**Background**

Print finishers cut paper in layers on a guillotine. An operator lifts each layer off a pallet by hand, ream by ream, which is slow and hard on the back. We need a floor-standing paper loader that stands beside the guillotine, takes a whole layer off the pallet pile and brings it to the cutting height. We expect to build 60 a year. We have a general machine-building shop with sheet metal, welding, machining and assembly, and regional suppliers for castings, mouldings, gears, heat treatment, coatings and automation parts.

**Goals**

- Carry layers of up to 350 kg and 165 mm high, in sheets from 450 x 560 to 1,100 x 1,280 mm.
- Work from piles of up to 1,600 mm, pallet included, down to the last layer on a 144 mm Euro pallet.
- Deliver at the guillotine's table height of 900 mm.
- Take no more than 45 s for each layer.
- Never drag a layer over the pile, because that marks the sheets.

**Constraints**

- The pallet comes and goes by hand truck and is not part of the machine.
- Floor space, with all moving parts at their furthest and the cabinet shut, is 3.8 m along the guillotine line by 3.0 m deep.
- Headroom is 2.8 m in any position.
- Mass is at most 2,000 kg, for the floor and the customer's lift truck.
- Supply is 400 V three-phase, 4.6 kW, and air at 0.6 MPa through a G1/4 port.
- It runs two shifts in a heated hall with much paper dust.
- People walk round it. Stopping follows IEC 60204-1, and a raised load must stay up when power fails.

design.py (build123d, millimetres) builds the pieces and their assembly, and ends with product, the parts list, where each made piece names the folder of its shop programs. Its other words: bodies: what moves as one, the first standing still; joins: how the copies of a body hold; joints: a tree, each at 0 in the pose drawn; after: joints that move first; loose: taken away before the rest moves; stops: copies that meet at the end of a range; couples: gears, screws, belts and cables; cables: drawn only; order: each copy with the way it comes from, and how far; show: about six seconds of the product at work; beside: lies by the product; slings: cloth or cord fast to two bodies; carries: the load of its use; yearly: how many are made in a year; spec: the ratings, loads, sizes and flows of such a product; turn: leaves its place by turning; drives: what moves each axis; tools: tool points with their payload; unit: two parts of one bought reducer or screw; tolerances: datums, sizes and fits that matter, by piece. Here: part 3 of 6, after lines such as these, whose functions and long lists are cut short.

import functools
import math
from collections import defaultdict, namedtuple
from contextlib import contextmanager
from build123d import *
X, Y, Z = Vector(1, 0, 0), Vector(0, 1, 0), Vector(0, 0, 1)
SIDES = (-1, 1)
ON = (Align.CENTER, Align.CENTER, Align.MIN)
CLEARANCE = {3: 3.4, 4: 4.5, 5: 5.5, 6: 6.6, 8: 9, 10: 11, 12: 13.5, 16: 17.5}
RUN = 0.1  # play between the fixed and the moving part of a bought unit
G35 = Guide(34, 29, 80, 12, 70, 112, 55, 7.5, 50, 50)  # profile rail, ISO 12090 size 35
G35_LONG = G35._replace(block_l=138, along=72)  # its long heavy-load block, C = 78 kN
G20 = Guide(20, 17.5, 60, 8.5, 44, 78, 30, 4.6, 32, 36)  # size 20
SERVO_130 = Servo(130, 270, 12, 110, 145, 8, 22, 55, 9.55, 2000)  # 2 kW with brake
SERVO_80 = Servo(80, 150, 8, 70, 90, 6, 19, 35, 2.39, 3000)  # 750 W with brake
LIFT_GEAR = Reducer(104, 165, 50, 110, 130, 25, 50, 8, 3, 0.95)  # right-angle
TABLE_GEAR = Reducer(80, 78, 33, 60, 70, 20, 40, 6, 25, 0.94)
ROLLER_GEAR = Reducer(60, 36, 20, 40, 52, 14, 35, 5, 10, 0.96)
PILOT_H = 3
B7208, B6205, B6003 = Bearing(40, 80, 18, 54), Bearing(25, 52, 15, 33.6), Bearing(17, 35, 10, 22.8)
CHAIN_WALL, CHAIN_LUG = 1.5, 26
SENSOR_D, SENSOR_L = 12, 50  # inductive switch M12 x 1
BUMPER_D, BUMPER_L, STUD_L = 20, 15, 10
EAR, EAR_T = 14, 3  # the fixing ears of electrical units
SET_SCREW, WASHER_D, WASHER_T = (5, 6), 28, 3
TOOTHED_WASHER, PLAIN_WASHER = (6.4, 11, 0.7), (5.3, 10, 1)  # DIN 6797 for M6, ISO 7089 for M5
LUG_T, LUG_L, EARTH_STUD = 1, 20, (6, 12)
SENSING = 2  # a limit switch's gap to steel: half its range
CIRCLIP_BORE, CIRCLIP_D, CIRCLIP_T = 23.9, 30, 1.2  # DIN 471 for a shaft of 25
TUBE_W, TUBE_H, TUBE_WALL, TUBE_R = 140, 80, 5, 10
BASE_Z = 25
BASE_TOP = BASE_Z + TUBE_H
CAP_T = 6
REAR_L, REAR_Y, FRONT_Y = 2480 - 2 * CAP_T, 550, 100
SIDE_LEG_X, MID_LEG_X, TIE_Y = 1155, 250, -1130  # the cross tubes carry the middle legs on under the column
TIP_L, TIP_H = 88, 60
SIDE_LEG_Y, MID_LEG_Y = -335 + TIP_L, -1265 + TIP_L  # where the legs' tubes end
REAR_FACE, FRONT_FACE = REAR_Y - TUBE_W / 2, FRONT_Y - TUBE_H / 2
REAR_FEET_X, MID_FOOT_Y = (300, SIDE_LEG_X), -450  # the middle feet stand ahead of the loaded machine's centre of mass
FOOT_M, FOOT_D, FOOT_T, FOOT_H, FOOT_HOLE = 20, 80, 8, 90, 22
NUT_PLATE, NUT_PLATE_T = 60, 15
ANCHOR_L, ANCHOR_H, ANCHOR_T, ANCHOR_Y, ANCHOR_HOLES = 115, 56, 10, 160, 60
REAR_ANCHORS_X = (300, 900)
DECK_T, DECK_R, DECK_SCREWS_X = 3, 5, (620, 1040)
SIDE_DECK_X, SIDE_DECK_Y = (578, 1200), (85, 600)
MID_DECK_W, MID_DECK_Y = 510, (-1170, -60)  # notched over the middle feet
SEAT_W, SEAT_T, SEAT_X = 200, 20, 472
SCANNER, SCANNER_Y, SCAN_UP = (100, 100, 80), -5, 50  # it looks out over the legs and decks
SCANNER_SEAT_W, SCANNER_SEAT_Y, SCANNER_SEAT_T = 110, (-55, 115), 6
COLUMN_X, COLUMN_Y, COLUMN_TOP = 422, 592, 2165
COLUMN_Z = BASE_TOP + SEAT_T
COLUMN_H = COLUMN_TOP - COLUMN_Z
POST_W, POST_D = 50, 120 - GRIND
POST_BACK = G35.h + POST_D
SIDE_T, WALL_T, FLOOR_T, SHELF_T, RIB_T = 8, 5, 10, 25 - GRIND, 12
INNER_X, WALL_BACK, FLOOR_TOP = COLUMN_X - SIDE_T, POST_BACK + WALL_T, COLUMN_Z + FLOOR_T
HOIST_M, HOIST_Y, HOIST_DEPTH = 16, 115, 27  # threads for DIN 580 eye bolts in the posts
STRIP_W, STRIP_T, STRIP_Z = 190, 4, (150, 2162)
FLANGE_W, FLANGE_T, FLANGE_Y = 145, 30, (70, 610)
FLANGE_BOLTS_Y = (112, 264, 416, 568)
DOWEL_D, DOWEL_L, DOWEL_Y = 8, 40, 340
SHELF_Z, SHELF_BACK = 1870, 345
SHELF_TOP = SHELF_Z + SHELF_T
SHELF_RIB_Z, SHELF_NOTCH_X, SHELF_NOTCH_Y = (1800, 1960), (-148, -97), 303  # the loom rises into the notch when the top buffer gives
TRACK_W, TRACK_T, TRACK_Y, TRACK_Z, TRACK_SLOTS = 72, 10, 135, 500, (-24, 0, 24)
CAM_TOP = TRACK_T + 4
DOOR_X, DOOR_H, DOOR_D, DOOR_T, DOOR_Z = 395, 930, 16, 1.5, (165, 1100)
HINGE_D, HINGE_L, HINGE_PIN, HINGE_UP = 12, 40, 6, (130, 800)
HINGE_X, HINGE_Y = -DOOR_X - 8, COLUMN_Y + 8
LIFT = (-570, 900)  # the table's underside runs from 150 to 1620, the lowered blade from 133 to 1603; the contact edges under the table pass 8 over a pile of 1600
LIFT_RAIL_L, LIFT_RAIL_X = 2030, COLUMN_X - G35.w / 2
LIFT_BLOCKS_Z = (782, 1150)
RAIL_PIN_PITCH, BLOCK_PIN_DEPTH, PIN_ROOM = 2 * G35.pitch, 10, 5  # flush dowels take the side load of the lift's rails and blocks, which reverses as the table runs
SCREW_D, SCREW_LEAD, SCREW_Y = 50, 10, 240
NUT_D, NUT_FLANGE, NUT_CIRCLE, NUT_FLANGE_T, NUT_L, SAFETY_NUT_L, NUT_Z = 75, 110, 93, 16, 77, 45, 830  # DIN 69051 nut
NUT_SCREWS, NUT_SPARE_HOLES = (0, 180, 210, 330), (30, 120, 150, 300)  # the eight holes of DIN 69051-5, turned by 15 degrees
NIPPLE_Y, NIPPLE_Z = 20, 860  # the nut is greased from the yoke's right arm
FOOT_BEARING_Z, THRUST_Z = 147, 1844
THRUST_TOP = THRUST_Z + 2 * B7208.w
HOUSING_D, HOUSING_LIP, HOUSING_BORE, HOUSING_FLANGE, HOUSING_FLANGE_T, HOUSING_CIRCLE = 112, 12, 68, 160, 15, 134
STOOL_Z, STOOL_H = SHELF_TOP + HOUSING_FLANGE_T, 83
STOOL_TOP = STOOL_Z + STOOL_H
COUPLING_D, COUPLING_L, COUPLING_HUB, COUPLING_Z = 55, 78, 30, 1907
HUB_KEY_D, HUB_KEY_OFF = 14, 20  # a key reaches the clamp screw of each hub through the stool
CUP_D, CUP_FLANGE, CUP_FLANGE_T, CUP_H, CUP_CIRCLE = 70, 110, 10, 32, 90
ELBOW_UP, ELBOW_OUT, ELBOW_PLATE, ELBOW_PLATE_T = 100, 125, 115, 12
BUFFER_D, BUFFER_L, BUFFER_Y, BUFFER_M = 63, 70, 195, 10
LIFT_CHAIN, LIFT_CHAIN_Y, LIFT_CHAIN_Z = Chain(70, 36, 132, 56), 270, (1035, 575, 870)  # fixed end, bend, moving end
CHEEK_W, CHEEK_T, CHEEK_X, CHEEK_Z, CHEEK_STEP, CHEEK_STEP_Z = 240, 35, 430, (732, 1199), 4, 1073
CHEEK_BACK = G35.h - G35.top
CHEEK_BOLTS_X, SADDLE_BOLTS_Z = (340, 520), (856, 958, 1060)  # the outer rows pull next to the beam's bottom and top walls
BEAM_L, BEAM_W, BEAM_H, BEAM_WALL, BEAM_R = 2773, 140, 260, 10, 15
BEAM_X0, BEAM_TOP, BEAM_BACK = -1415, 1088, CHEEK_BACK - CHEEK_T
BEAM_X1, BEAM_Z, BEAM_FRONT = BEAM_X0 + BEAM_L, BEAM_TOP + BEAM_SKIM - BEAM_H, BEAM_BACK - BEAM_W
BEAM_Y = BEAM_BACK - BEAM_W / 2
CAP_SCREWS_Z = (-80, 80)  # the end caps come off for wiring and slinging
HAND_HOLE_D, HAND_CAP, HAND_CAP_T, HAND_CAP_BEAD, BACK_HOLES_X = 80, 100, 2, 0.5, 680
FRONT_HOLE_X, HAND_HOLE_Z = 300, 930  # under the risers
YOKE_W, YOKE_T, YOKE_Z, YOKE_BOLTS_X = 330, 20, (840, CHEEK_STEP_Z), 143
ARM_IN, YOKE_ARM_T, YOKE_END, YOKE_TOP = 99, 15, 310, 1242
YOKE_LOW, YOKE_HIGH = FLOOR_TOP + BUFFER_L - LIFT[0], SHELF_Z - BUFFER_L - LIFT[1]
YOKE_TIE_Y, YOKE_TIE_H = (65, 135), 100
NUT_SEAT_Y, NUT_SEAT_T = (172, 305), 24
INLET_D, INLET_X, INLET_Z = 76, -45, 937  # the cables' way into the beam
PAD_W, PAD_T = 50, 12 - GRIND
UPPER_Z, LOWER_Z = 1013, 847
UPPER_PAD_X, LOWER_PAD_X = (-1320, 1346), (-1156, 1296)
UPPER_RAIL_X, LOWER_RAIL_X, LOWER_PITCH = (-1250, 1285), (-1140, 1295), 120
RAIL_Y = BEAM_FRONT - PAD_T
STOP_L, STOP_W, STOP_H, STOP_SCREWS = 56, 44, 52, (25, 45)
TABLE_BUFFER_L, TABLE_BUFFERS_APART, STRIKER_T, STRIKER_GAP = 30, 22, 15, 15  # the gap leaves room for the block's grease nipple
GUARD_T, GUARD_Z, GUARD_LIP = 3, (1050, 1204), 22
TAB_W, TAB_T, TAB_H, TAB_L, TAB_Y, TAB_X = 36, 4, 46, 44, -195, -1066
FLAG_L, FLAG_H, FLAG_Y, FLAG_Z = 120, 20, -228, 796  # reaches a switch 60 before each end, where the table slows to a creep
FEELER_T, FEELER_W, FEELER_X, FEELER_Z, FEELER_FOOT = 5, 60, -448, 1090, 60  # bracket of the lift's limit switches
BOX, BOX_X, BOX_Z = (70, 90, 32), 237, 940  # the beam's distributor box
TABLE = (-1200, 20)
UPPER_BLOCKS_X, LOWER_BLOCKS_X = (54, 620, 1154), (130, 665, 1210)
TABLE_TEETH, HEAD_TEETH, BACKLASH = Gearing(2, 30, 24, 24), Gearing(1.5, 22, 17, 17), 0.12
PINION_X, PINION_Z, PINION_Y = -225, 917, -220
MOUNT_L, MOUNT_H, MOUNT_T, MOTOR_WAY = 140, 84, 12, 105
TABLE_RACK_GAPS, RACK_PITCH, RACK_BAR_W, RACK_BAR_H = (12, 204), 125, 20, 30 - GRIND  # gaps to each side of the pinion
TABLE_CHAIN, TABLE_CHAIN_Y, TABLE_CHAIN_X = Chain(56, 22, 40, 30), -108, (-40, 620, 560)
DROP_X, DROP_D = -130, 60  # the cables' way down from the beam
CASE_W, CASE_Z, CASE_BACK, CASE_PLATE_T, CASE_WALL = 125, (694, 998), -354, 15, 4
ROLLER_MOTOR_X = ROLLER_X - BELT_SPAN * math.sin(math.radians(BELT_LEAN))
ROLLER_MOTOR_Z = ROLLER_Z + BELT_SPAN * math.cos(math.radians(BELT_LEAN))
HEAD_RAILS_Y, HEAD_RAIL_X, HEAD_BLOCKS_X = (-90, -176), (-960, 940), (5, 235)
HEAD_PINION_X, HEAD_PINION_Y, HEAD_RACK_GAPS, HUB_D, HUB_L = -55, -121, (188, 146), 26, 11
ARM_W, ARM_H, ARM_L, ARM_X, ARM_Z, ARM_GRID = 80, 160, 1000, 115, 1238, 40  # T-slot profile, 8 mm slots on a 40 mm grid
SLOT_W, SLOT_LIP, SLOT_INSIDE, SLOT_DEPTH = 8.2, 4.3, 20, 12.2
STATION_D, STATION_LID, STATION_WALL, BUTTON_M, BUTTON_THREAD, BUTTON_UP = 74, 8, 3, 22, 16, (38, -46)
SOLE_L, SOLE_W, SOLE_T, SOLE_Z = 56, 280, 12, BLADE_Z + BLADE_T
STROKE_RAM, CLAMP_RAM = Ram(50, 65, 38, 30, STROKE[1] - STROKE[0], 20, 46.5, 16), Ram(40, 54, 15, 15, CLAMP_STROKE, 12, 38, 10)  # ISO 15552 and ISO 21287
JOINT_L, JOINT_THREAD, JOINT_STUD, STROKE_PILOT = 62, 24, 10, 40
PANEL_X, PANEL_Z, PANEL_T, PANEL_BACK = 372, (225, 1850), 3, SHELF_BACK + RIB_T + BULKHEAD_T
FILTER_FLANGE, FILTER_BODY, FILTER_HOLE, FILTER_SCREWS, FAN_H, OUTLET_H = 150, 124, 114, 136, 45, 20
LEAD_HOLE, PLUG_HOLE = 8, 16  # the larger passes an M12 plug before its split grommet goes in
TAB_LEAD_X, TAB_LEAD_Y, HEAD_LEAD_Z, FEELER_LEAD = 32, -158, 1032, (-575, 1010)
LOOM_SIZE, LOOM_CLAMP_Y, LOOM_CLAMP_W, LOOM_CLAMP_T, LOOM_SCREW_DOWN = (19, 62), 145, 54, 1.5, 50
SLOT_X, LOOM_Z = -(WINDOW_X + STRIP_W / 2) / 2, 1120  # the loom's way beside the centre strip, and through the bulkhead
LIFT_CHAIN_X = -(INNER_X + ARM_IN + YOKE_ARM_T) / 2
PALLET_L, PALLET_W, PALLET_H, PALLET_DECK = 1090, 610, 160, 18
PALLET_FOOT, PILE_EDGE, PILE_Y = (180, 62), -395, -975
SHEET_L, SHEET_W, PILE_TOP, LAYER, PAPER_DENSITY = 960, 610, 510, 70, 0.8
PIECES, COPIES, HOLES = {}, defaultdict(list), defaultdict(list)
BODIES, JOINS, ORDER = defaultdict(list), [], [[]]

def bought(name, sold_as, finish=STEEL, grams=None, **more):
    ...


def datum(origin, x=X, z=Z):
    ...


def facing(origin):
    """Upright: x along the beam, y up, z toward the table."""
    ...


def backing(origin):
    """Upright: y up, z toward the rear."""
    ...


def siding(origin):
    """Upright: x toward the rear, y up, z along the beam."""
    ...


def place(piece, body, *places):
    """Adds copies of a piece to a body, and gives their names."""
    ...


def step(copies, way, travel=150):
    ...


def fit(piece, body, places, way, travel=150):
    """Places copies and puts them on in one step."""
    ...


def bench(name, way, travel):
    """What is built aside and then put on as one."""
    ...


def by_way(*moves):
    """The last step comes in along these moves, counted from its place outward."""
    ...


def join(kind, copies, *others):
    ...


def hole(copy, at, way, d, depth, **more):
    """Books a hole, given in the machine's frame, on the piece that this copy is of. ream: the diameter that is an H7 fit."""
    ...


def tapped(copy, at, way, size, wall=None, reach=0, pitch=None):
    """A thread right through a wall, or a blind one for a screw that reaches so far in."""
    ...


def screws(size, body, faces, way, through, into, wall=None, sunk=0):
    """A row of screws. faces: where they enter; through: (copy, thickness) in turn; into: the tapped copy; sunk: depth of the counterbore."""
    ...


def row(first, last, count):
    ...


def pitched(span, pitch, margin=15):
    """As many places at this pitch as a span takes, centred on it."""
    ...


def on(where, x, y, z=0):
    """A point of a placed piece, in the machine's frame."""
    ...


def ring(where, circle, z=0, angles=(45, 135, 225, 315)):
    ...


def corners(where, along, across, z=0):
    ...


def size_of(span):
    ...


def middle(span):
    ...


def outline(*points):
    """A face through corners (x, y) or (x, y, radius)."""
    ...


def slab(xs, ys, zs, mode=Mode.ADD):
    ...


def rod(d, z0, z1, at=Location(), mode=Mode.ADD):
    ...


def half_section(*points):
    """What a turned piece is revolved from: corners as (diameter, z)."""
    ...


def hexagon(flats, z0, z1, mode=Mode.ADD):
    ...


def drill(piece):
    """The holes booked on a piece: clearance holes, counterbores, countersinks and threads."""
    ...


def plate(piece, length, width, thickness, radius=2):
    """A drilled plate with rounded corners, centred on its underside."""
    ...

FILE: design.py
def rod_thread(ram, left, reach, engaged):
    """Where a rod's thread starts and ends, from the piston's face; it takes a lock nut too. left: the stroke still to go."""
    mouth = ram.cap + left + reach
    return mouth - ram.thread / 2 - 3, mouth + engaged


def make_piston_rod(ram, threaded):
    with BuildPart() as part:
        rod(ram.bore - 2 * RUN, -ram.piston, 0)
        rod(ram.rod, 0, threaded[0])
        rod(ram.thread, *threaded)
    return part.part


def make_floating_joint():
    with BuildPart() as part:
        rod(JOINT_STUD, 1 - SOLE_T, 0)
        rod(32, 0, 22)
        rod(20, 22, 30)
        hexagon(24, 30, JOINT_L)
        rod(STROKE_RAM.thread, JOINT_L - JOINT_THREAD - 3, JOINT_L, mode=Mode.SUBTRACT)
    return part.part


def make_slot_nut():
    """From the profile's face, z inward."""
    half = [(SLOT_W / 2 - RUN, 0.8), (SLOT_W / 2 - RUN, SLOT_LIP), (SLOT_INSIDE / 2 - 0.5, SLOT_LIP), (SLOT_INSIDE / 2 - 0.5, SLOT_LIP + 1.8), (SLOT_W / 2 + 0.7, 11)]
    with BuildPart() as part:
        with BuildSketch(Plane.YZ):
            add(outline(*half, *[(-y, z) for y, z in half[::-1]]))
        extrude(amount=11, both=True)
        drill("Slot nut")
    return part.part


def make_button_box():
    with BuildPart() as part:
        with BuildSketch():
            RectangleRounded(ARM_W, ARM_H, 3)
        extrude(amount=STATION_D)
        with BuildSketch(Plane.XY.offset(STATION_WALL)):
            Rectangle(ARM_W - 2 * STATION_WALL, ARM_H - 26)
            Rectangle(ARM_W - 26, ARM_H - 2 * STATION_WALL)
        extrude(amount=STATION_D, mode=Mode.SUBTRACT)
        drill("Button box")
    return part.part


def make_button_lid():
    return plate("Button lid", ARM_W, ARM_H, STATION_LID, 3)


def make_button(d, height):
    with BuildPart() as part:
        revolve(half_section((0, -45), (BUTTON_M - 2, -45), (BUTTON_M - 2, -BUTTON_THREAD), (BUTTON_M, -BUTTON_THREAD), (BUTTON_M, 0), (30, 0), (30, 8), (24, 8), (24, 12), (d, 12),
                             (d, height - 5), (d - 10, height), (0, height)), Axis.Z)
    return part.part


def make_pile_sensor():
    with BuildPart() as part:
        slab((-25, 25), (-25, 25), (0, 17))
        slab((-18, 18), (-25, -24), (3, 14), Mode.SUBTRACT)
        drill("Pile sensor")
    return part.part


def make_pallet():
    with BuildPart() as part:
        with BuildSketch(Plane.XY.offset(PALLET_H - PALLET_DECK)):
            RectangleRounded(PALLET_L, PALLET_W, 5)
        extrude(amount=PALLET_DECK)
        with BuildSketch():
            with GridLocations((PALLET_L - PALLET_FOOT[0]) / 2, (PALLET_W - PALLET_FOOT[1]) / 2, 3, 3):
                RectangleRounded(*PALLET_FOOT, 5)
        extrude(amount=PALLET_H - PALLET_DECK)
    return part.part


def make_paper(height):
    with BuildPart() as part:
        Box(SHEET_L, SHEET_W, height, align=ON)
    return part.part


# ================================================================ the machine, in the order in which it goes together
# Set screws, studs and the screws of all that turns or reciprocates go in with threadlocker
def guide_rail(piece, body, guide, where, length, screw, into, wall=None, pitch=None):
    rail, = fit(piece, body, [where], Plane(where).z_dir, 60)
    faces = [on(where, x, 0, guide.h) for x in pitched((0, length), pitch or guide.pitch)]
    screws(screw, body, faces, -Plane(where).z_dir, [(rail, guide.h)], into, wall, guide.sunk)
    return rail


def block_screws(screw, body, block, guide, *through, sunk=0):
    where, grip = place_of(block), sum(thickness for _, thickness in through)
    return screws(screw, body, corners(where, guide.along, guide.across, guide.top + grip), -Plane(where).z_dir, through, block, sunk=sunk)


def place_of(copy):
    piece, _, number = copy.rpartition("-")
    return COPIES[piece][int(number) - 1]


def bearing(name, bodies, where, way, travel=40):
    rings = place(name + " inner ring", bodies[0], where) + place(name + " outer ring", bodies[1], where)
    step(rings, way, travel)
    return rings


def gear_motor(axis, size, servo, gear, body, face, motor_face, inside):
    """A servo motor on its reducer; the rotor and the output are bodies of their own."""
    housing, = place(f"{axis} reducer", body, face)
    hub, = place(f"{axis} reducer input", f"{axis.lower()} rotor", motor_face)
    output, = place(f"{axis} reducer output", f"{axis.lower()} output", face)
    shaft_way = Plane(motor_face).z_dir
    step([housing, hub, output], -Plane(face).z_dir)
    case, = place(f"Servo {size}", body, motor_face)
    rotor, = place(f"Servo {size} rotor", f"{axis.lower()} rotor", motor_face)
    step([case, rotor], -shaft_way, 80)
    screws(f"ISO4762 M{servo.screw}x{inside}", body, ring(motor_face, servo.circle, -servo.flange), shaft_way, [(case, servo.flange)], housing)
    by_way(shaft_way * -(servo.length + 30))
    join("clamp", [hub], rotor)
    return housing, output


def behind(face, gear, x):
    """Where an in-line reducer takes its motor, with the plugs toward x."""
    return datum(on(face, 0, 0, -gear.body - gear.flange), x, Plane(face).z_dir)


def limit_switch(body, tip, way, holder, mouth, wall):
    """An inductive switch that looks along way, screwed through a wall and locked by a nut behind it."""
    tapped(holder, mouth, way, SENSOR_D, wall, pitch=1)
    switch = fit("Limit switch", body, [Plane(Vector(tip), z_dir=way).location], -way, 60)
    fit("Switch nut", body, [Plane(Vector(mouth), z_dir=-way).location], -way, 50)
    return switch[0]


def stud_on(piece, body, at, way, holder, size, wall=None):
    tapped(holder, at, -way, size, wall, STUD_L)
    return fit(piece, body, [Plane(Vector(at), z_dir=way).location], way, 15)[0]


def dowels(body, faces, way, first, second, blind=False):
    """Driven through two plates, each given as (copy, thickness), until flush with the far side; or so far into a blind hole in the second."""
    for face in map(Vector, faces):  # the pair is reamed together once it is aligned; here each plate is reamed by itself
        hole(first[0], face, way, DOWEL_D, first[1], ream=DOWEL_D)
        hole(second[0], face + way * first[1], way, DOWEL_D, second[1] + PIN_ROOM * blind, ream=DOWEL_D, through=not blind)
    join("press", fit("Dowel", body, [Plane(Vector(face) + way * (first[1] + second[1]), z_dir=-way).location for face in faces], -way, 60), first[0], second[0])


def grommet(body, at, way, d, *walls):
    """A cable's way through walls, each given as (copy, thickness); way points out of the hole."""
    depth = 0
    for holder, wall in walls:
        hole(holder, Vector(at) - way * depth, -way, d, wall)
        depth += wall
    name = f"Grommet {d}x{depth}"
    bought(name, f"split rubber sleeve grommet for a hole of {d}, {depth} long", "black rubber", material="rubber")
    join("press", fit(name, body, [Plane(Vector(at), z_dir=way).location], way, depth + 5), walls[0][0])


def earth_point(body, at, way, lead, holder, wall=None, stud=False, travel=20):
    """A lug under a toothed washer, on bare metal, with a screw or stud of its own. Gives the end of its wire, which leaves toward lead."""
    where, top = datum(at, lead.cross(way), way), LUG_T + TOOTHED_WASHER[2]
    if stud:
        hole(holder, at, -way, EARTH_STUD[0], wall)
        join("press", fit("Earth stud", body, [where * Pos(0, 0, -wall)], -way, 20), holder)
    lug, = fit("Earth lug", body, [where], way, travel)
    washer, = fit("Toothed washer", body, [where * Pos(0, 0, LUG_T)], way, travel)
    if stud:
        fit("Earth nut", body, [where * Pos(0, 0, top)], way, 20)
    else:
        screws("ISO7380 M6x10", body, [on(where, 0, 0, top)], -way, [(washer, TOOTHED_WASHER[2]), (lug, LUG_T)], holder, wall)
        by_way(way * travel)
    return on(where, 0, LUG_L, 3)


def unit_on(piece, body, where, height, holder, wall):
    unit, = fit(piece, body, [where], Plane(where).z_dir, 20)
    screws("ISO4762 M5x10", body, [on(where, 0, side * (height + EAR) / 2, EAR_T) for side in SIDES], -Plane(where).z_dir, [(unit, EAR_T)], holder, wall)
    return unit


def push_button(piece, body, where, holder, wall):
    """IEC 60947-5-1, 22 mm: through a wall, with a ring nut behind it."""
    way = Plane(where).z_dir
    hole(holder, on(where, 0, 0), -way, BUTTON_M + 0.3, wall)
    fit(piece, body, [where], way, 60)
    fit("Button nut", body, [where * Pos(0, 0, -wall) * Rot(180, 0, 0)], -way, 50)


def filter_on(piece, where, holder, wall):
    way = Plane(where).z_dir
    unit, = fit(piece, "frame", [where], way, 20)
    hole(holder, on(where, 0, 0), -way, FILTER_HOLE, wall)
    screws("ISO7380 M4x10", "frame", corners(where, FILTER_SCREWS, FILTER_SCREWS, EAR_T), -way, [(unit, EAR_T)], holder, wall)


def cable_chain(piece, body, where, spec, runs, holders):
    """Threaded into its place, with two screws through the lug at each end; holders: (body, copy, wall)."""
    chain, = place(piece, body, where)
    ORDER[-1].append({"put": [chain], "in_place": "threaded"})
    for side, run, (body, holder, wall) in zip(SIDES, runs, holders):
        faces = [on(where, run + CHAIN_LUG / 2, side * (spec.radius + spec.h / 2 - CHAIN_WALL), z * (spec.w / 2 - 5)) for z in SIDES]
        screws("ISO7380 M4x6", body, faces, Plane(where).y_dir * side, [(chain, CHAIN_WALL)], holder, wall)
    return chain


# ---------------------------------------------------------------- base: one MIG-welded frame on ten levelling feet
rear, = fit("Rear tube", "frame", [datum((-REAR_L / 2, REAR_Y, BASE_Z))], Z)
side_legs = fit("Side leg", "frame", [datum((s * SIDE_LEG_X, SIDE_LEG_Y, BASE_Z), Y) for s in SIDES], Z)
crosses = fit("Cross tube", "frame", [datum((s * MID_LEG_X, FRONT_FACE + TUBE_H, BASE_Z), Y) for s in SIDES], Z)
front, = fit("Front tube", "frame", [datum((TUBE_W / 2 - SIDE_LEG_X, FRONT_Y, BASE_Z))], Z)
mid_legs = fit("Middle leg", "frame", [datum((s * MID_LEG_X, MID_LEG_Y, BASE_Z), Y) for s in SIDES], Z)
tie, = fit("Tie tube", "frame", [datum((TUBE_W / 2 - MID_LEG_X, TIE_Y, BASE_Z))], Z)
join("weld", side_legs + crosses, rear, front)
join("weld", mid_legs, front, tie)
for s in SIDES:
    join("weld", fit("Tube cap", "frame", [datum((s * REAR_L / 2, REAR_Y, BASE_Z + TUBE_H / 2), Y, X * s)], X * s), rear)
anchor_places = [(leg, datum((s * (SIDE_LEG_X + TUBE_W / 2), ANCHOR_Y, BASE_Z + TUBE_H / 2), Y, X * s)) for s, leg in zip(SIDES, side_legs)]
for holder, where in anchor_places + [(rear, backing((s * x, REAR_Y + TUBE_W / 2, BASE_Z + TUBE_H / 2))) for s in SIDES for x in REAR_ANCHORS_X]:
    pad, = fit("Anchor pad", "frame", [where], Plane(where).z_dir)
    join("weld", [pad], holder)
    for k in SIDES:
        tapped(pad, on(where, k * ANCHOR_HOLES / 2, 0, ANCHOR_T), -Plane(where).z_dir, 12, ANCHOR_T)
scanner_seat, = fit("Scanner seat", "frame", [datum((0, middle(SCANNER_SEAT_Y), BASE_TOP))], Z)
join("weld", [scanner_seat], front)
feet, tip_feet = [], []
for leg, x, y in [(leg, s * x, y - TIP_L / 2) for legs, x, y in ((side_legs, SIDE_LEG_X, SIDE_LEG_Y), (mid_legs, MID_LEG_X, MID_LEG_Y)) for s, leg in zip(SIDES, legs)]:
    tip, = fit("Leg tip", "frame", [datum((x, y, BASE_TOP - TIP_H), Y)], Z)
    join("weld", [tip], leg)
    tapped(tip, (x, y, BASE_TOP), -Z, FOOT_M, TIP_H)
    tip_feet.append((x, y))
for holder, x, y in [(rear, s * x, REAR_Y) for s in SIDES for x in REAR_FEET_X] + [(leg, s * MID_LEG_X, MID_FOOT_Y) for s, leg in zip(SIDES, mid_legs)]:
    nut, = fit("Nut plate", "frame", [datum((x, y, BASE_Z - NUT_PLATE_T))], -Z, 30)
    join("weld", [nut], holder)
    tapped(nut, (x, y, BASE_Z), -Z, FOOT_M, NUT_PLATE_T)
    tapped(holder, (x, y, BASE_Z), Z, FOOT_M, TUBE_WALL)
    hole(holder, (x, y, BASE_TOP), -Z, FOOT_HOLE, TUBE_WALL)
    feet.append((x, y))
seats = fit("Seat pad", "frame", [datum((s * SEAT_X, (G35.h + FLANGE_Y[1]) / 2, BASE_TOP + (s < 0) * SEAT_T), X * s, Z * s) for s in SIDES], Z)
join("weld", seats, rear, front)
fit("Levelling foot", "frame", [datum((x, y, 0)) for x, y in feet], -Z, 100)
for k, (x, y) in enumerate(tip_feet):
    with bench(f"front foot {k + 1}", -Z, 100):
        fit("Levelling foot", "frame", [datum((x, y, 0))], -Z)
        fit("Foot nut", "frame", [datum((x, y, BASE_TOP - TIP_H - FOOT_M / 2))], Z, 70)
where = datum((0, SCANNER_Y, BASE_TOP + SCANNER_SEAT_T))
scanner, = fit("Area scanner", "frame", [where], Z)
screws("ISO4762 M5x12", "frame", corners(where * Pos(0, -5), 70, 60, -SCANNER_SEAT_T), Z, [(scanner_seat, SCANNER_SEAT_T)], scanner)

# ---------------------------------------------------------------- column: a welded housing with the cabinet in its back
COLUMN_MID = COLUMN_Z + COLUMN_H / 2
with bench("column", Z, 100):
    wall, = fit("Recess wall", "frame", [facing((0, WALL_BACK, COLUMN_Z))], Y)
    posts = fit("Post", "frame", [datum((s * (COLUMN_X - POST_W / 2), POST_BACK, COLUMN_MID - s * COLUMN_H / 2), Z * s, -Y) for s in SIDES], -Y)
    floor, = fit("Floor plate", "frame", [datum((0, (WALL_BACK + COLUMN_Y - WALL_T) / 2, COLUMN_Z))], Y)
    shelf, = fit("Shelf", "frame", [datum((0, (WALL_BACK + SHELF_BACK) / 2, SHELF_Z))], Y)
    left_side, = fit("Left side", "frame", [siding((-COLUMN_X, (POST_BACK + COLUMN_Y) / 2, COLUMN_MID))], -X)
    right_side, = fit("Right side", "frame", [siding((INNER_X, (POST_BACK + COLUMN_Y) / 2, COLUMN_MID))], X)
    shelf_rib, = fit("Shelf rib", "frame", [backing((INNER_X, SHELF_BACK, middle(SHELF_RIB_Z)))], Y, 300)
    bulkhead, = fit("Bulkhead", "frame", [facing((0, PANEL_BACK, FLOOR_TOP))], Y, 300)
    door_frame, = fit("Door frame", "frame", [facing((0, COLUMN_Y, COLUMN_Z))], Y)
    flanges = fit("Foot flange", "frame", [datum((s * (COLUMN_X + FLANGE_W / 2), middle(FLANGE_Y), COLUMN_Z), Y) for s in SIDES], Z)
    hinge_places = [[datum((HINGE_X, HINGE_Y, z + up)) for up in HINGE_UP] for z in DOOR_Z]
    join("weld", fit("Hinge pin", "frame", sum(hinge_places, []), Y, 30), door_frame)
    for s in SIDES:  # a key reaches the feet under the column
        hole(floor, (s * REAR_FEET_X[0], REAR_Y, FLOOR_TOP), -Z, FOOT_HOLE, FLOOR_T)
    # The floor is welded from inside; the seams between posts and sides are chamfered and dressed flush, drawn as plain butts
    join("weld", posts + [floor, shelf], wall)
    join("weld", [floor, shelf, shelf_rib, door_frame, bulkhead], left_side, right_side)
    join("weld", [shelf_rib], shelf)
    join("weld", [bulkhead], floor, shelf_rib)
    for side, post, flange in zip((left_side, right_side), posts, flanges):
        join("weld", [post, flange], side)
    for s, post in zip(SIDES, posts):
        tapped(post, (s * (COLUMN_X - POST_W / 2), HOIST_Y, COLUMN_TOP), -Z, HOIST_M, reach=HOIST_DEPTH)
for s, flange, seat in zip(SIDES, flanges, seats):
    x = s * (COLUMN_X + FLANGE_W / 2)
    screws("ISO4762 M16x30", "frame", [(x, y, COLUMN_Z + FLANGE_T) for y in FLANGE_BOLTS_Y], -Z, [(flange, FLANGE_T)], seat, SEAT_T, 17)
    dowels("frame", [(x, DOWEL_Y, COLUMN_Z + FLANGE_T)], -Z, (flange, FLANGE_T), (seat, SEAT_T))
for s in SIDES:
    deck, = fit("Side deck", "frame", [datum((s * middle(SIDE_DECK_X), middle(SIDE_DECK_Y), BASE_TOP + (s < 0) * DECK_T), X * s, Z * s)], Z)
    hole(deck, (s * SIDE_LEG_X, REAR_Y, BASE_TOP + DECK_T), -Z, FOOT_HOLE, DECK_T)
    for holder, y in ((rear, REAR_Y + 20), (front, FRONT_Y + 10)):
        screws("ISO7380 M5x8", "frame", [(s * x, y, BASE_TOP + DECK_T) for x in DECK_SCREWS_X], -Z, [(deck, DECK_T)], holder, TUBE_WALL)
deck, = fit("Middle deck", "frame", [datum((0, middle(MID_DECK_Y), BASE_TOP))], Z)
for s, leg in zip(SIDES, mid_legs):
    screws("ISO7380 M5x8", "frame", [(s * (MID_LEG_X - 20), y, BASE_TOP + DECK_T) for y in pitched(MID_DECK_Y, 500)], -Z, [(deck, DECK_T)], leg, TUBE_WALL)

# Column, beam and table are stress-relieved and straightened after welding; then all the guide seats of each are cut in one setting, and its holes drilled.
# The first rail of a pair is set to a straightedge, the second by the blocks. The seats are too long for the mill, so they are ground, and the lift's rails are pinned in place of a shoulder
for s, post in zip(SIDES, posts):
    where = datum((s * LIFT_RAIL_X, G35.h, COLUMN_MID - LIFT_RAIL_L / 2), Z, -Y)
    rail = guide_rail("Lift rail", "frame", G35, where, LIFT_RAIL_L, "ISO4762 M8x30", post)
    dowels("frame", [on(where, x, 0, G35.h) for x in pitched((0, LIFT_RAIL_L), RAIL_PIN_PITCH)], Y, (rail, G35.h), (post, DOWEL_L - G35.h), blind=True)
lift_blocks = [fit("Lift block", "beam", [datum((s * LIFT_RAIL_X, G35.h, z), Z, -Y) for s in SIDES], Z, COLUMN_TOP + G35_LONG.block_l - z) for z in LIFT_BLOCKS_Z]
track_place = datum((-COLUMN_X, TRACK_Y, TRACK_Z), Z, -X)
track, = fit("Cam track", "frame", [track_place], -X)
screws("ISO7380 M4x10", "frame", [(-COLUMN_X - 3, TRACK_Y + TRACK_SLOTS[-1], z) for z in pitched((TRACK_Z, COLUMN_TOP), 480)], X, [(track, 3)], left_side, SIDE_T)
for slot, end in zip(TRACK_SLOTS, LIFT):
    cam, = fit("Limit cam", "frame", [datum((-COLUMN_X, TRACK_Y + slot, FEELER_Z + end), Z, -X)], -Z if end < 0 else Z, 220)
    tapped(cam, on(place_of(cam), 0, 0, CAM_TOP), X, SET_SCREW[0], CAM_TOP - 3)
    fit("Set screw", "frame", [place_of(cam) * Pos(0, 0, 3 + SET_SCREW[1])], -X, 15)

# ---------------------------------------------------------------- lift drive: the ball screw hangs from the shelf
SCREW_AT = Vector(0, SCREW_Y, 0)
cup_place = datum(SCREW_AT + Z * FLOOR_TOP)
cup, = fit("Bearing cup", "frame", [cup_place], Z)
screws("ISO4762 M8x20", "frame", ring(cup_place, CUP_CIRCLE, CUP_FLANGE_T), -Z, [(cup, CUP_FLANGE_T)], floor, FLOOR_T)
ARM_MID = ARM_IN + YOKE_ARM_T / 2
low_buffers = [stud_on("Lift buffer", "frame", (s * ARM_MID, BUFFER_Y, FLOOR_TOP), Z, floor, BUFFER_M, FLOOR_T) for s in SIDES]
top_buffer = stud_on("Lift buffer", "frame", (ARM_MID, BUFFER_Y, SHELF_Z), -Z, shelf, BUFFER_M, SHELF_T)
hole(shelf, SCREW_AT + Z * SHELF_TOP, -Z, HOUSING_D + 1, SHELF_T)  # the housing finds its place as the nut runs up to it
nut_place = datum(SCREW_AT + Z * NUT_Z)
with bench("ball screw", Z, 2200):
    ball_screw, = place("Ball screw", "lift output", datum(SCREW_AT + Z * FOOT_BEARING_Z))
    ball_nut, = place("Ball nut", "beam", nut_place)
    step([ball_screw, ball_nut], Z)
    inner, outer = bearing("Foot bearing", ("lift output", "frame"), datum(SCREW_AT + Z * FOOT_BEARING_Z), -Z)
    join("press", [inner], ball_screw)
    join("snap", fit("Circlip", "lift output", [datum(SCREW_AT + Z * (FOOT_BEARING_Z - CIRCLIP_T))], -Z, 15), ball_screw)
housing, = fit("Thrust housing", "frame", [datum(SCREW_AT + Z * SHELF_TOP)], Z)
for k in range(2):
    bearing("Thrust bearing", ("lift output", "frame"), datum(SCREW_AT + Z * (THRUST_Z + k * B7208.w)), Z, 120)
fit("Locknut", "lift output", [datum(SCREW_AT + Z * THRUST_TOP)], Z, 80)
coupling, = fit("Coupling", "lift output", [datum(SCREW_AT + Z * COUPLING_Z)], Z, 50)
stool_top = datum(SCREW_AT + Z * STOOL_TOP)
stool, = fit("Reducer stool", "frame", [datum(SCREW_AT + Z * STOOL_Z)], Z)
screws("ISO4762 M10x100", "frame", ring(stool_top, HOUSING_CIRCLE, 0, (22.5, 112.5, 202.5, 292.5)), -Z, [(stool, STOOL_H), (housing, HOUSING_FLANGE_T)], shelf, SHELF_T, 11)
for z in (COUPLING_Z + COUPLING_HUB / 2, COUPLING_Z + COUPLING_L - COUPLING_HUB / 2):
    hole(stool, SCREW_AT + (HOUSING_FLANGE / -2, HUB_KEY_OFF, z), X, HUB_KEY_D, HOUSING_FLANGE / 2 - HUB_KEY_OFF)
lift_face = datum(SCREW_AT + Z * STOOL_TOP, X, -Z)
lift_motor = datum(SCREW_AT + (ELBOW_OUT, 0, STOOL_TOP + ELBOW_UP), Y, -X)
with bench("lift gear motor", Z, 250):
    reducer, output = gear_motor("Lift", 130, SERVO_130, LIFT_GEAR, "frame", lift_face, lift_motor, 25)
screws("ISO4762 M8x30", "frame", ring(lift_face, LIFT_GEAR.circle, -ELBOW_PLATE_T), -Z, [(reducer, ELBOW_PLATE_T)], stool)
join("clamp", [coupling], ball_screw, output)

# ---------------------------------------------------------------- beam, with the saddle and the table's drive
pinion_face = datum((PINION_X, BEAM_FRONT, PINION_Z), Z, -Y)
table_motor = behind(pinion_face, TABLE_GEAR, Z)
with bench("beam", -Y, 600):
    beam, = fit("Beam", "beam", [datum((BEAM_X0 + CAP_T, BEAM_Y, BEAM_Z))], Z)
    upper_pad, = fit("Upper pad", "beam", [facing((UPPER_PAD_X[0], BEAM_FRONT, UPPER_Z))], -Y)
    lower_pad, = fit("Lower pad", "beam", [facing((LOWER_PAD_X[0], BEAM_FRONT, LOWER_Z))], -Y)
    join("weld", [upper_pad, lower_pad], beam)
    for s, x in zip(SIDES, (BEAM_X0 + CAP_T, BEAM_X1 - CAP_T)):
        where = datum((x, BEAM_Y, BEAM_Z + BEAM_H / 2), Y, X * s)
        cap, = fit("Beam cap", "beam", [where], X * s)
        screws("ISO10642 M4x16", "beam", [on(where, k * (BEAM_W - BEAM_WALL) / 2, z, CAP_T) for k in SIDES for z in CAP_SCREWS_Z], X * -s, [(cap, CAP_T)], beam)
    for where in (facing((FRONT_HOLE_X, BEAM_FRONT, HAND_HOLE_Z)), *[backing((s * BACK_HOLES_X, BEAM_BACK, HAND_HOLE_Z)) for s in SIDES]):
        hole(beam, on(where, 0, 0), -Plane(where).z_dir, HAND_HOLE_D, BEAM_WALL)
        join("snap", fit("Hand-hole cap", "beam", [where], Plane(where).z_dir, 20), beam)
    guide_rail("Upper rail", "beam", G35, facing((UPPER_RAIL_X[0], RAIL_Y, UPPER_Z)), size_of(UPPER_RAIL_X), "ISO4762 M8x25", upper_pad, PAD_T)
    guide_rail("Lower rail", "beam", G35, facing((LOWER_RAIL_X[0], RAIL_Y, LOWER_Z)), size_of(LOWER_RAIL_X), "ISO4762 M8x25", lower_pad, PAD_T, LOWER_PITCH)
    table_blocks = [fit(piece, "table", [facing((x, RAIL_Y, z))], X, BEAM_X1 + G35.block_l - x)[0]
                    for piece, z, xs in (("Upper block", UPPER_Z, UPPER_BLOCKS_X), ("Lower block", LOWER_Z, LOWER_BLOCKS_X)) for x in xs]
    table_bumpers, strikers_x = [], [x + s * (G35.block_l / 2 + STRIKER_GAP + STRIKER_T) for s, x in zip(SIDES, UPPER_BLOCKS_X[::2])]
    for s, x, end in zip(SIDES, strikers_x, TABLE):
        where = datum((x + end + s * TABLE_BUFFER_L, RAIL_Y, UPPER_Z), X * s, -Y)
        with bench(f"table stop at {end}", -Y, 80):
            stop, = fit("Table stop", "beam", [where], -Y)
            table_bumpers.append([stud_on("Table buffer", "beam", on(where, 0, k * TABLE_BUFFERS_APART / 2, STOP_H - BUMPER_D / 2), X * -s, stop, 6) for k in SIDES])
        screws("ISO4762 M8x50", "beam", [on(where, along, 0, STOP_H) for along in STOP_SCREWS], Y, [(stop, STOP_H)], upper_pad, PAD_T, 12)
    for y in HEAD_RAILS_Y:
        guide_rail("Head rail", "beam", G20, datum((HEAD_RAIL_X[0], y, BEAM_TOP)), size_of(HEAD_RAIL_X), "ISO4762 M5x16", beam, BEAM_WALL)
    where = datum((HEAD_PINION_X, HEAD_PINION_Y - HEAD_TEETH.module * HEAD_TEETH.teeth / 2, BEAM_TOP))
    head_rack, = fit("Head rack", "beam", [where], Z)
    span = [s * gaps * math.pi * HEAD_TEETH.module for s, gaps in zip(SIDES, HEAD_RACK_GAPS)]
    screws("ISO4762 M5x20", "beam", [on(where, round(x), -8.5, HEAD_TEETH.width) for x in pitched(span, RACK_PITCH)], -Z, [(head_rack, HEAD_TEETH.width)], beam, BEAM_WALL, 6)

    hole(beam, (PINION_X, BEAM_FRONT, PINION_Z), Y, TABLE_GEAR.d + 4, BEAM_WALL)
    hole(beam, (PINION_X, BEAM_BACK, PINION_Z), -Y, MOTOR_WAY, BEAM_WALL)
    hole(beam, (PINION_X, BEAM_FRONT + TABLE_GEAR.body + TABLE_GEAR.flange // 2, BEAM_Z), Z, 20, BEAM_WALL)  # a key reaches the reducer's clamp hub
    with bench("table gear motor", Y, 300):
        reducer, output = gear_motor("Table", 80, SERVO_80, TABLE_GEAR, "beam", pinion_face, table_motor, 20)
    where = facing((PINION_X, BEAM_FRONT, PINION_Z))
    mount, = fit("Reducer mount", "beam", [where], -Y)
    hole(mount, on(where, 0, 0), -Y, 2 * TABLE_GEAR.shaft, MOUNT_T, bore=TABLE_GEAR.pilot, bore_depth=PILOT_H + 1, ream=TABLE_GEAR.pilot)
    screws("ISO7380 M6x25", "beam", ring(where, TABLE_GEAR.circle, MOUNT_T), Y, [(mount, MOUNT_T)], reducer)
    mount_screws = corners(where, MOUNT_L - 28, MOUNT_H - 34, MOUNT_T)  # their play sets the backlash
    screws("ISO7380 M8x20", "beam", mount_screws, Y, [(mount, MOUNT_T)], beam, BEAM_WALL)
    table_pinion, = fit("Table pinion", "table output", [datum((PINION_X, PINION_Y, PINION_Z), Z, -Y)], -Y, 40)
    washer, = fit("End washer", "table output", [facing((PINION_X, PINION_Y - TABLE_TEETH.width, PINION_Z))], -Y, 20)
    gap = BEAM_FRONT - TABLE_GEAR.shaft_l - PINION_Y + TABLE_TEETH.width
    screws("ISO7380 M6x16", "table output", [on(place_of(washer), 0, 0, WASHER_T)], Y, [(washer, WASHER_T + gap)], output)

    cheeks = []
    for s, piece in zip(SIDES, ("Left cheek", "Right cheek")):
        cheeks += fit(piece, "beam", [datum((s * CHEEK_X, CHEEK_BACK, CHEEK_Z[0]), Z, -Y)], Y)
        screws("ISO4762 M10x45", "beam", [(s * x, CHEEK_BACK, z) for x in CHEEK_BOLTS_X for z in SADDLE_BOLTS_Z], -Y, [(cheeks[-1], CHEEK_T)], beam, BEAM_WALL)
        dowels("beam", [(s * CHEEK_X, CHEEK_BACK, z) for z in SADDLE_BOLTS_Z[::2]], -Y, (cheeks[-1], CHEEK_T), (beam, BEAM_WALL))
    with bench("yoke", Y, 100):
        yoke, = fit("Yoke plate", "beam", [backing((0, BEAM_BACK, middle(YOKE_Z)))], Y)
        arms = fit("Yoke arm", "beam", [siding((s * ARM_MID - YOKE_ARM_T / 2, BEAM_BACK + YOKE_T, YOKE_LOW)) for s in SIDES], Y)
        nut_seat, = fit("Nut seat", "beam", [nut_place], Y)
        yoke_tie, = fit("Yoke tie", "beam", [backing((ARM_IN, YOKE_TIE_Y[0], YOKE_TOP - YOKE_TIE_H / 2))], Z)
        join("weld", [yoke, nut_seat, yoke_tie], *arms)
        loom_clamp, = fit("Loom clamp", "beam", [facing((SLOT_X, LOOM_CLAMP_Y, INLET_Z))], -X, 40)
        screws("ISO7380 M5x10", "beam", [(-ARM_IN - YOKE_ARM_T - LOOM_CLAMP_T, LOOM_CLAMP_Y, INLET_Z - LOOM_SCREW_DOWN)], X, [(loom_clamp, LOOM_CLAMP_T)], arms[0], YOKE_ARM_T)
        stud_on("Grease nipple", "beam", (ARM_IN + YOKE_ARM_T, NIPPLE_Y, NIPPLE_Z), X, arms[1], 6, YOKE_ARM_T)
    screws("ISO4762 M10x30", "beam", [(s * YOKE_BOLTS_X, BEAM_BACK + YOKE_T, z) for s in SIDES for z in SADDLE_BOLTS_Z], -Y, [(yoke, YOKE_T)], beam, BEAM_WALL)
    grommet("beam", (INLET_X, BEAM_BACK + YOKE_T, INLET_Z), Y, INLET_D, (yoke, YOKE_T), (beam, BEAM_WALL))
    beam_earth = earth_point("beam", (60, BEAM_BACK + YOKE_T, INLET_Z), Y, -X, yoke, YOKE_T)
    grommet("beam", (FEELER_LEAD[0], BEAM_BACK, FEELER_LEAD[1]), Y, PLUG_HOLE, (beam, BEAM_WALL))
    grommet("beam", (DROP_X, TABLE_CHAIN_Y, BEAM_Z), -Z, DROP_D, (beam, BEAM_WALL))
    hole(beam, (BOX_X, BEAM_BACK, BOX_Z), -Y, 56, BEAM_WALL)
    beam_box = unit_on("Distributor box", "beam", backing((BOX_X, BEAM_BACK, BOX_Z)), BOX[1], beam, BEAM_WALL)
    table_switches = []
    for x in (TAB_X, TAB_X - TABLE[0]):
        tab, = fit("Switch tab", "beam", [datum((x, TAB_Y, BEAM_Z), -X, -Z)], -Z)
        screws("ISO7380 M5x10", "beam", [(x + k * 9, TAB_Y + TAB_L - 14, BEAM_Z - TAB_T) for k in SIDES], Z, [(tab, TAB_T)], beam, BEAM_WALL)
        table_switches.append(limit_switch("beam", (x, FLAG_Y + SENSING, FLAG_Z), -Y, tab, (x, TAB_Y + TAB_T, FLAG_Z), TAB_T))
        grommet("beam", (x + TAB_LEAD_X, TAB_LEAD_Y, BEAM_Z), -Z, PLUG_HOLE, (beam, BEAM_WALL))
for blocks, thickness in zip(lift_blocks, (CHEEK_T, CHEEK_T - CHEEK_STEP)):
    for block, cheek_copy in zip(blocks, cheeks):
        block_screws("ISO4762 M8x30", "beam", block, G35_LONG, (cheek_copy, thickness), sunk=thickness - 20)
        dowels("beam", [on(place_of(block), 0, 0, G35.top + thickness)], Y, (cheek_copy, thickness), (block, BLOCK_PIN_DEPTH), blind=True)
bracket, = fit("Switch bracket", "beam", [datum((FEELER_X, CHEEK_BACK, FEELER_Z), -Z, Y)], Y)
screws("ISO4762 M6x16", "beam", [(FEELER_X - FEELER_FOOT + 20, CHEEK_BACK + FEELER_T, FEELER_Z + k * 15) for k in SIDES], -Y, [(bracket, FEELER_T)], cheeks[0])
lift_switches = [limit_switch("beam", (-COLUMN_X - CAM_TOP - SENSING, TRACK_Y + slot, FEELER_Z), X, bracket, (FEELER_X - FEELER_T, TRACK_Y + slot, FEELER_Z), FEELER_T) for slot in TRACK_SLOTS[:2]]
screws("ISO4762 M10x35", "beam", ring(nut_place, NUT_CIRCLE, -NUT_FLANGE_T, NUT_SCREWS), Z, [(ball_nut, NUT_FLANGE_T)], nut_seat, NUT_SEAT_T)
for at in ring(nut_place, NUT_CIRCLE, 0, NUT_SPARE_HOLES):
    hole(ball_nut, at, -Z, CLEARANCE[10], NUT_FLANGE_T)
strip, = fit("Centre strip", "frame", [facing((0, POST_BACK, middle(STRIP_Z)))], Z, 2200)
screws("ISO7380 M5x10", "frame", [(k * 60, POST_BACK - STRIP_T, z) for k in SIDES for z in (STRIP_Z[0] + 20, STRIP_Z[1] - 15)], Y, [(strip, STRIP_T)], wall, WALL_T)
guard, = fit("Back guard", "beam", [datum((BEAM_X0 + BEAM_L / 2, BEAM_BACK, GUARD_Z[1]), X, Y)], Z, 200)
screws("ISO7380 M6x12", "beam", [(x, BEAM_BACK + GUARD_T, GUARD_Z[0] + 12) for span in ((BEAM_X0 + 30, -590), (590, BEAM_X1 - 30)) for x in row(*span, 4)], -Y, [(guard, GUARD_T)], beam, BEAM_WALL)
LIFT_RUNS = (LIFT_CHAIN_Z[2] - LIFT_CHAIN_Z[1], LIFT_CHAIN_Z[0] - LIFT_CHAIN_Z[1])
where = datum((LIFT_CHAIN_X, LIFT_CHAIN_Y, LIFT_CHAIN_Z[1]), Z, -Y)
lift_chain = cable_chain("Lift cable chain", "frame", where, LIFT_CHAIN, LIFT_RUNS, (("beam", arms[0], YOKE_ARM_T), ("frame", left_side, SIDE_T)))
by_way(X * 100, Y * 400)

# ---------------------------------------------------------------- table: a welded air box, with the roller along its nose
roller_face = datum((ROLLER_MOTOR_X, CASE_BACK, ROLLER_MOTOR_Z), -Z, -Y)
roller_motor = behind(roller_face, ROLLER_GEAR, -Z)
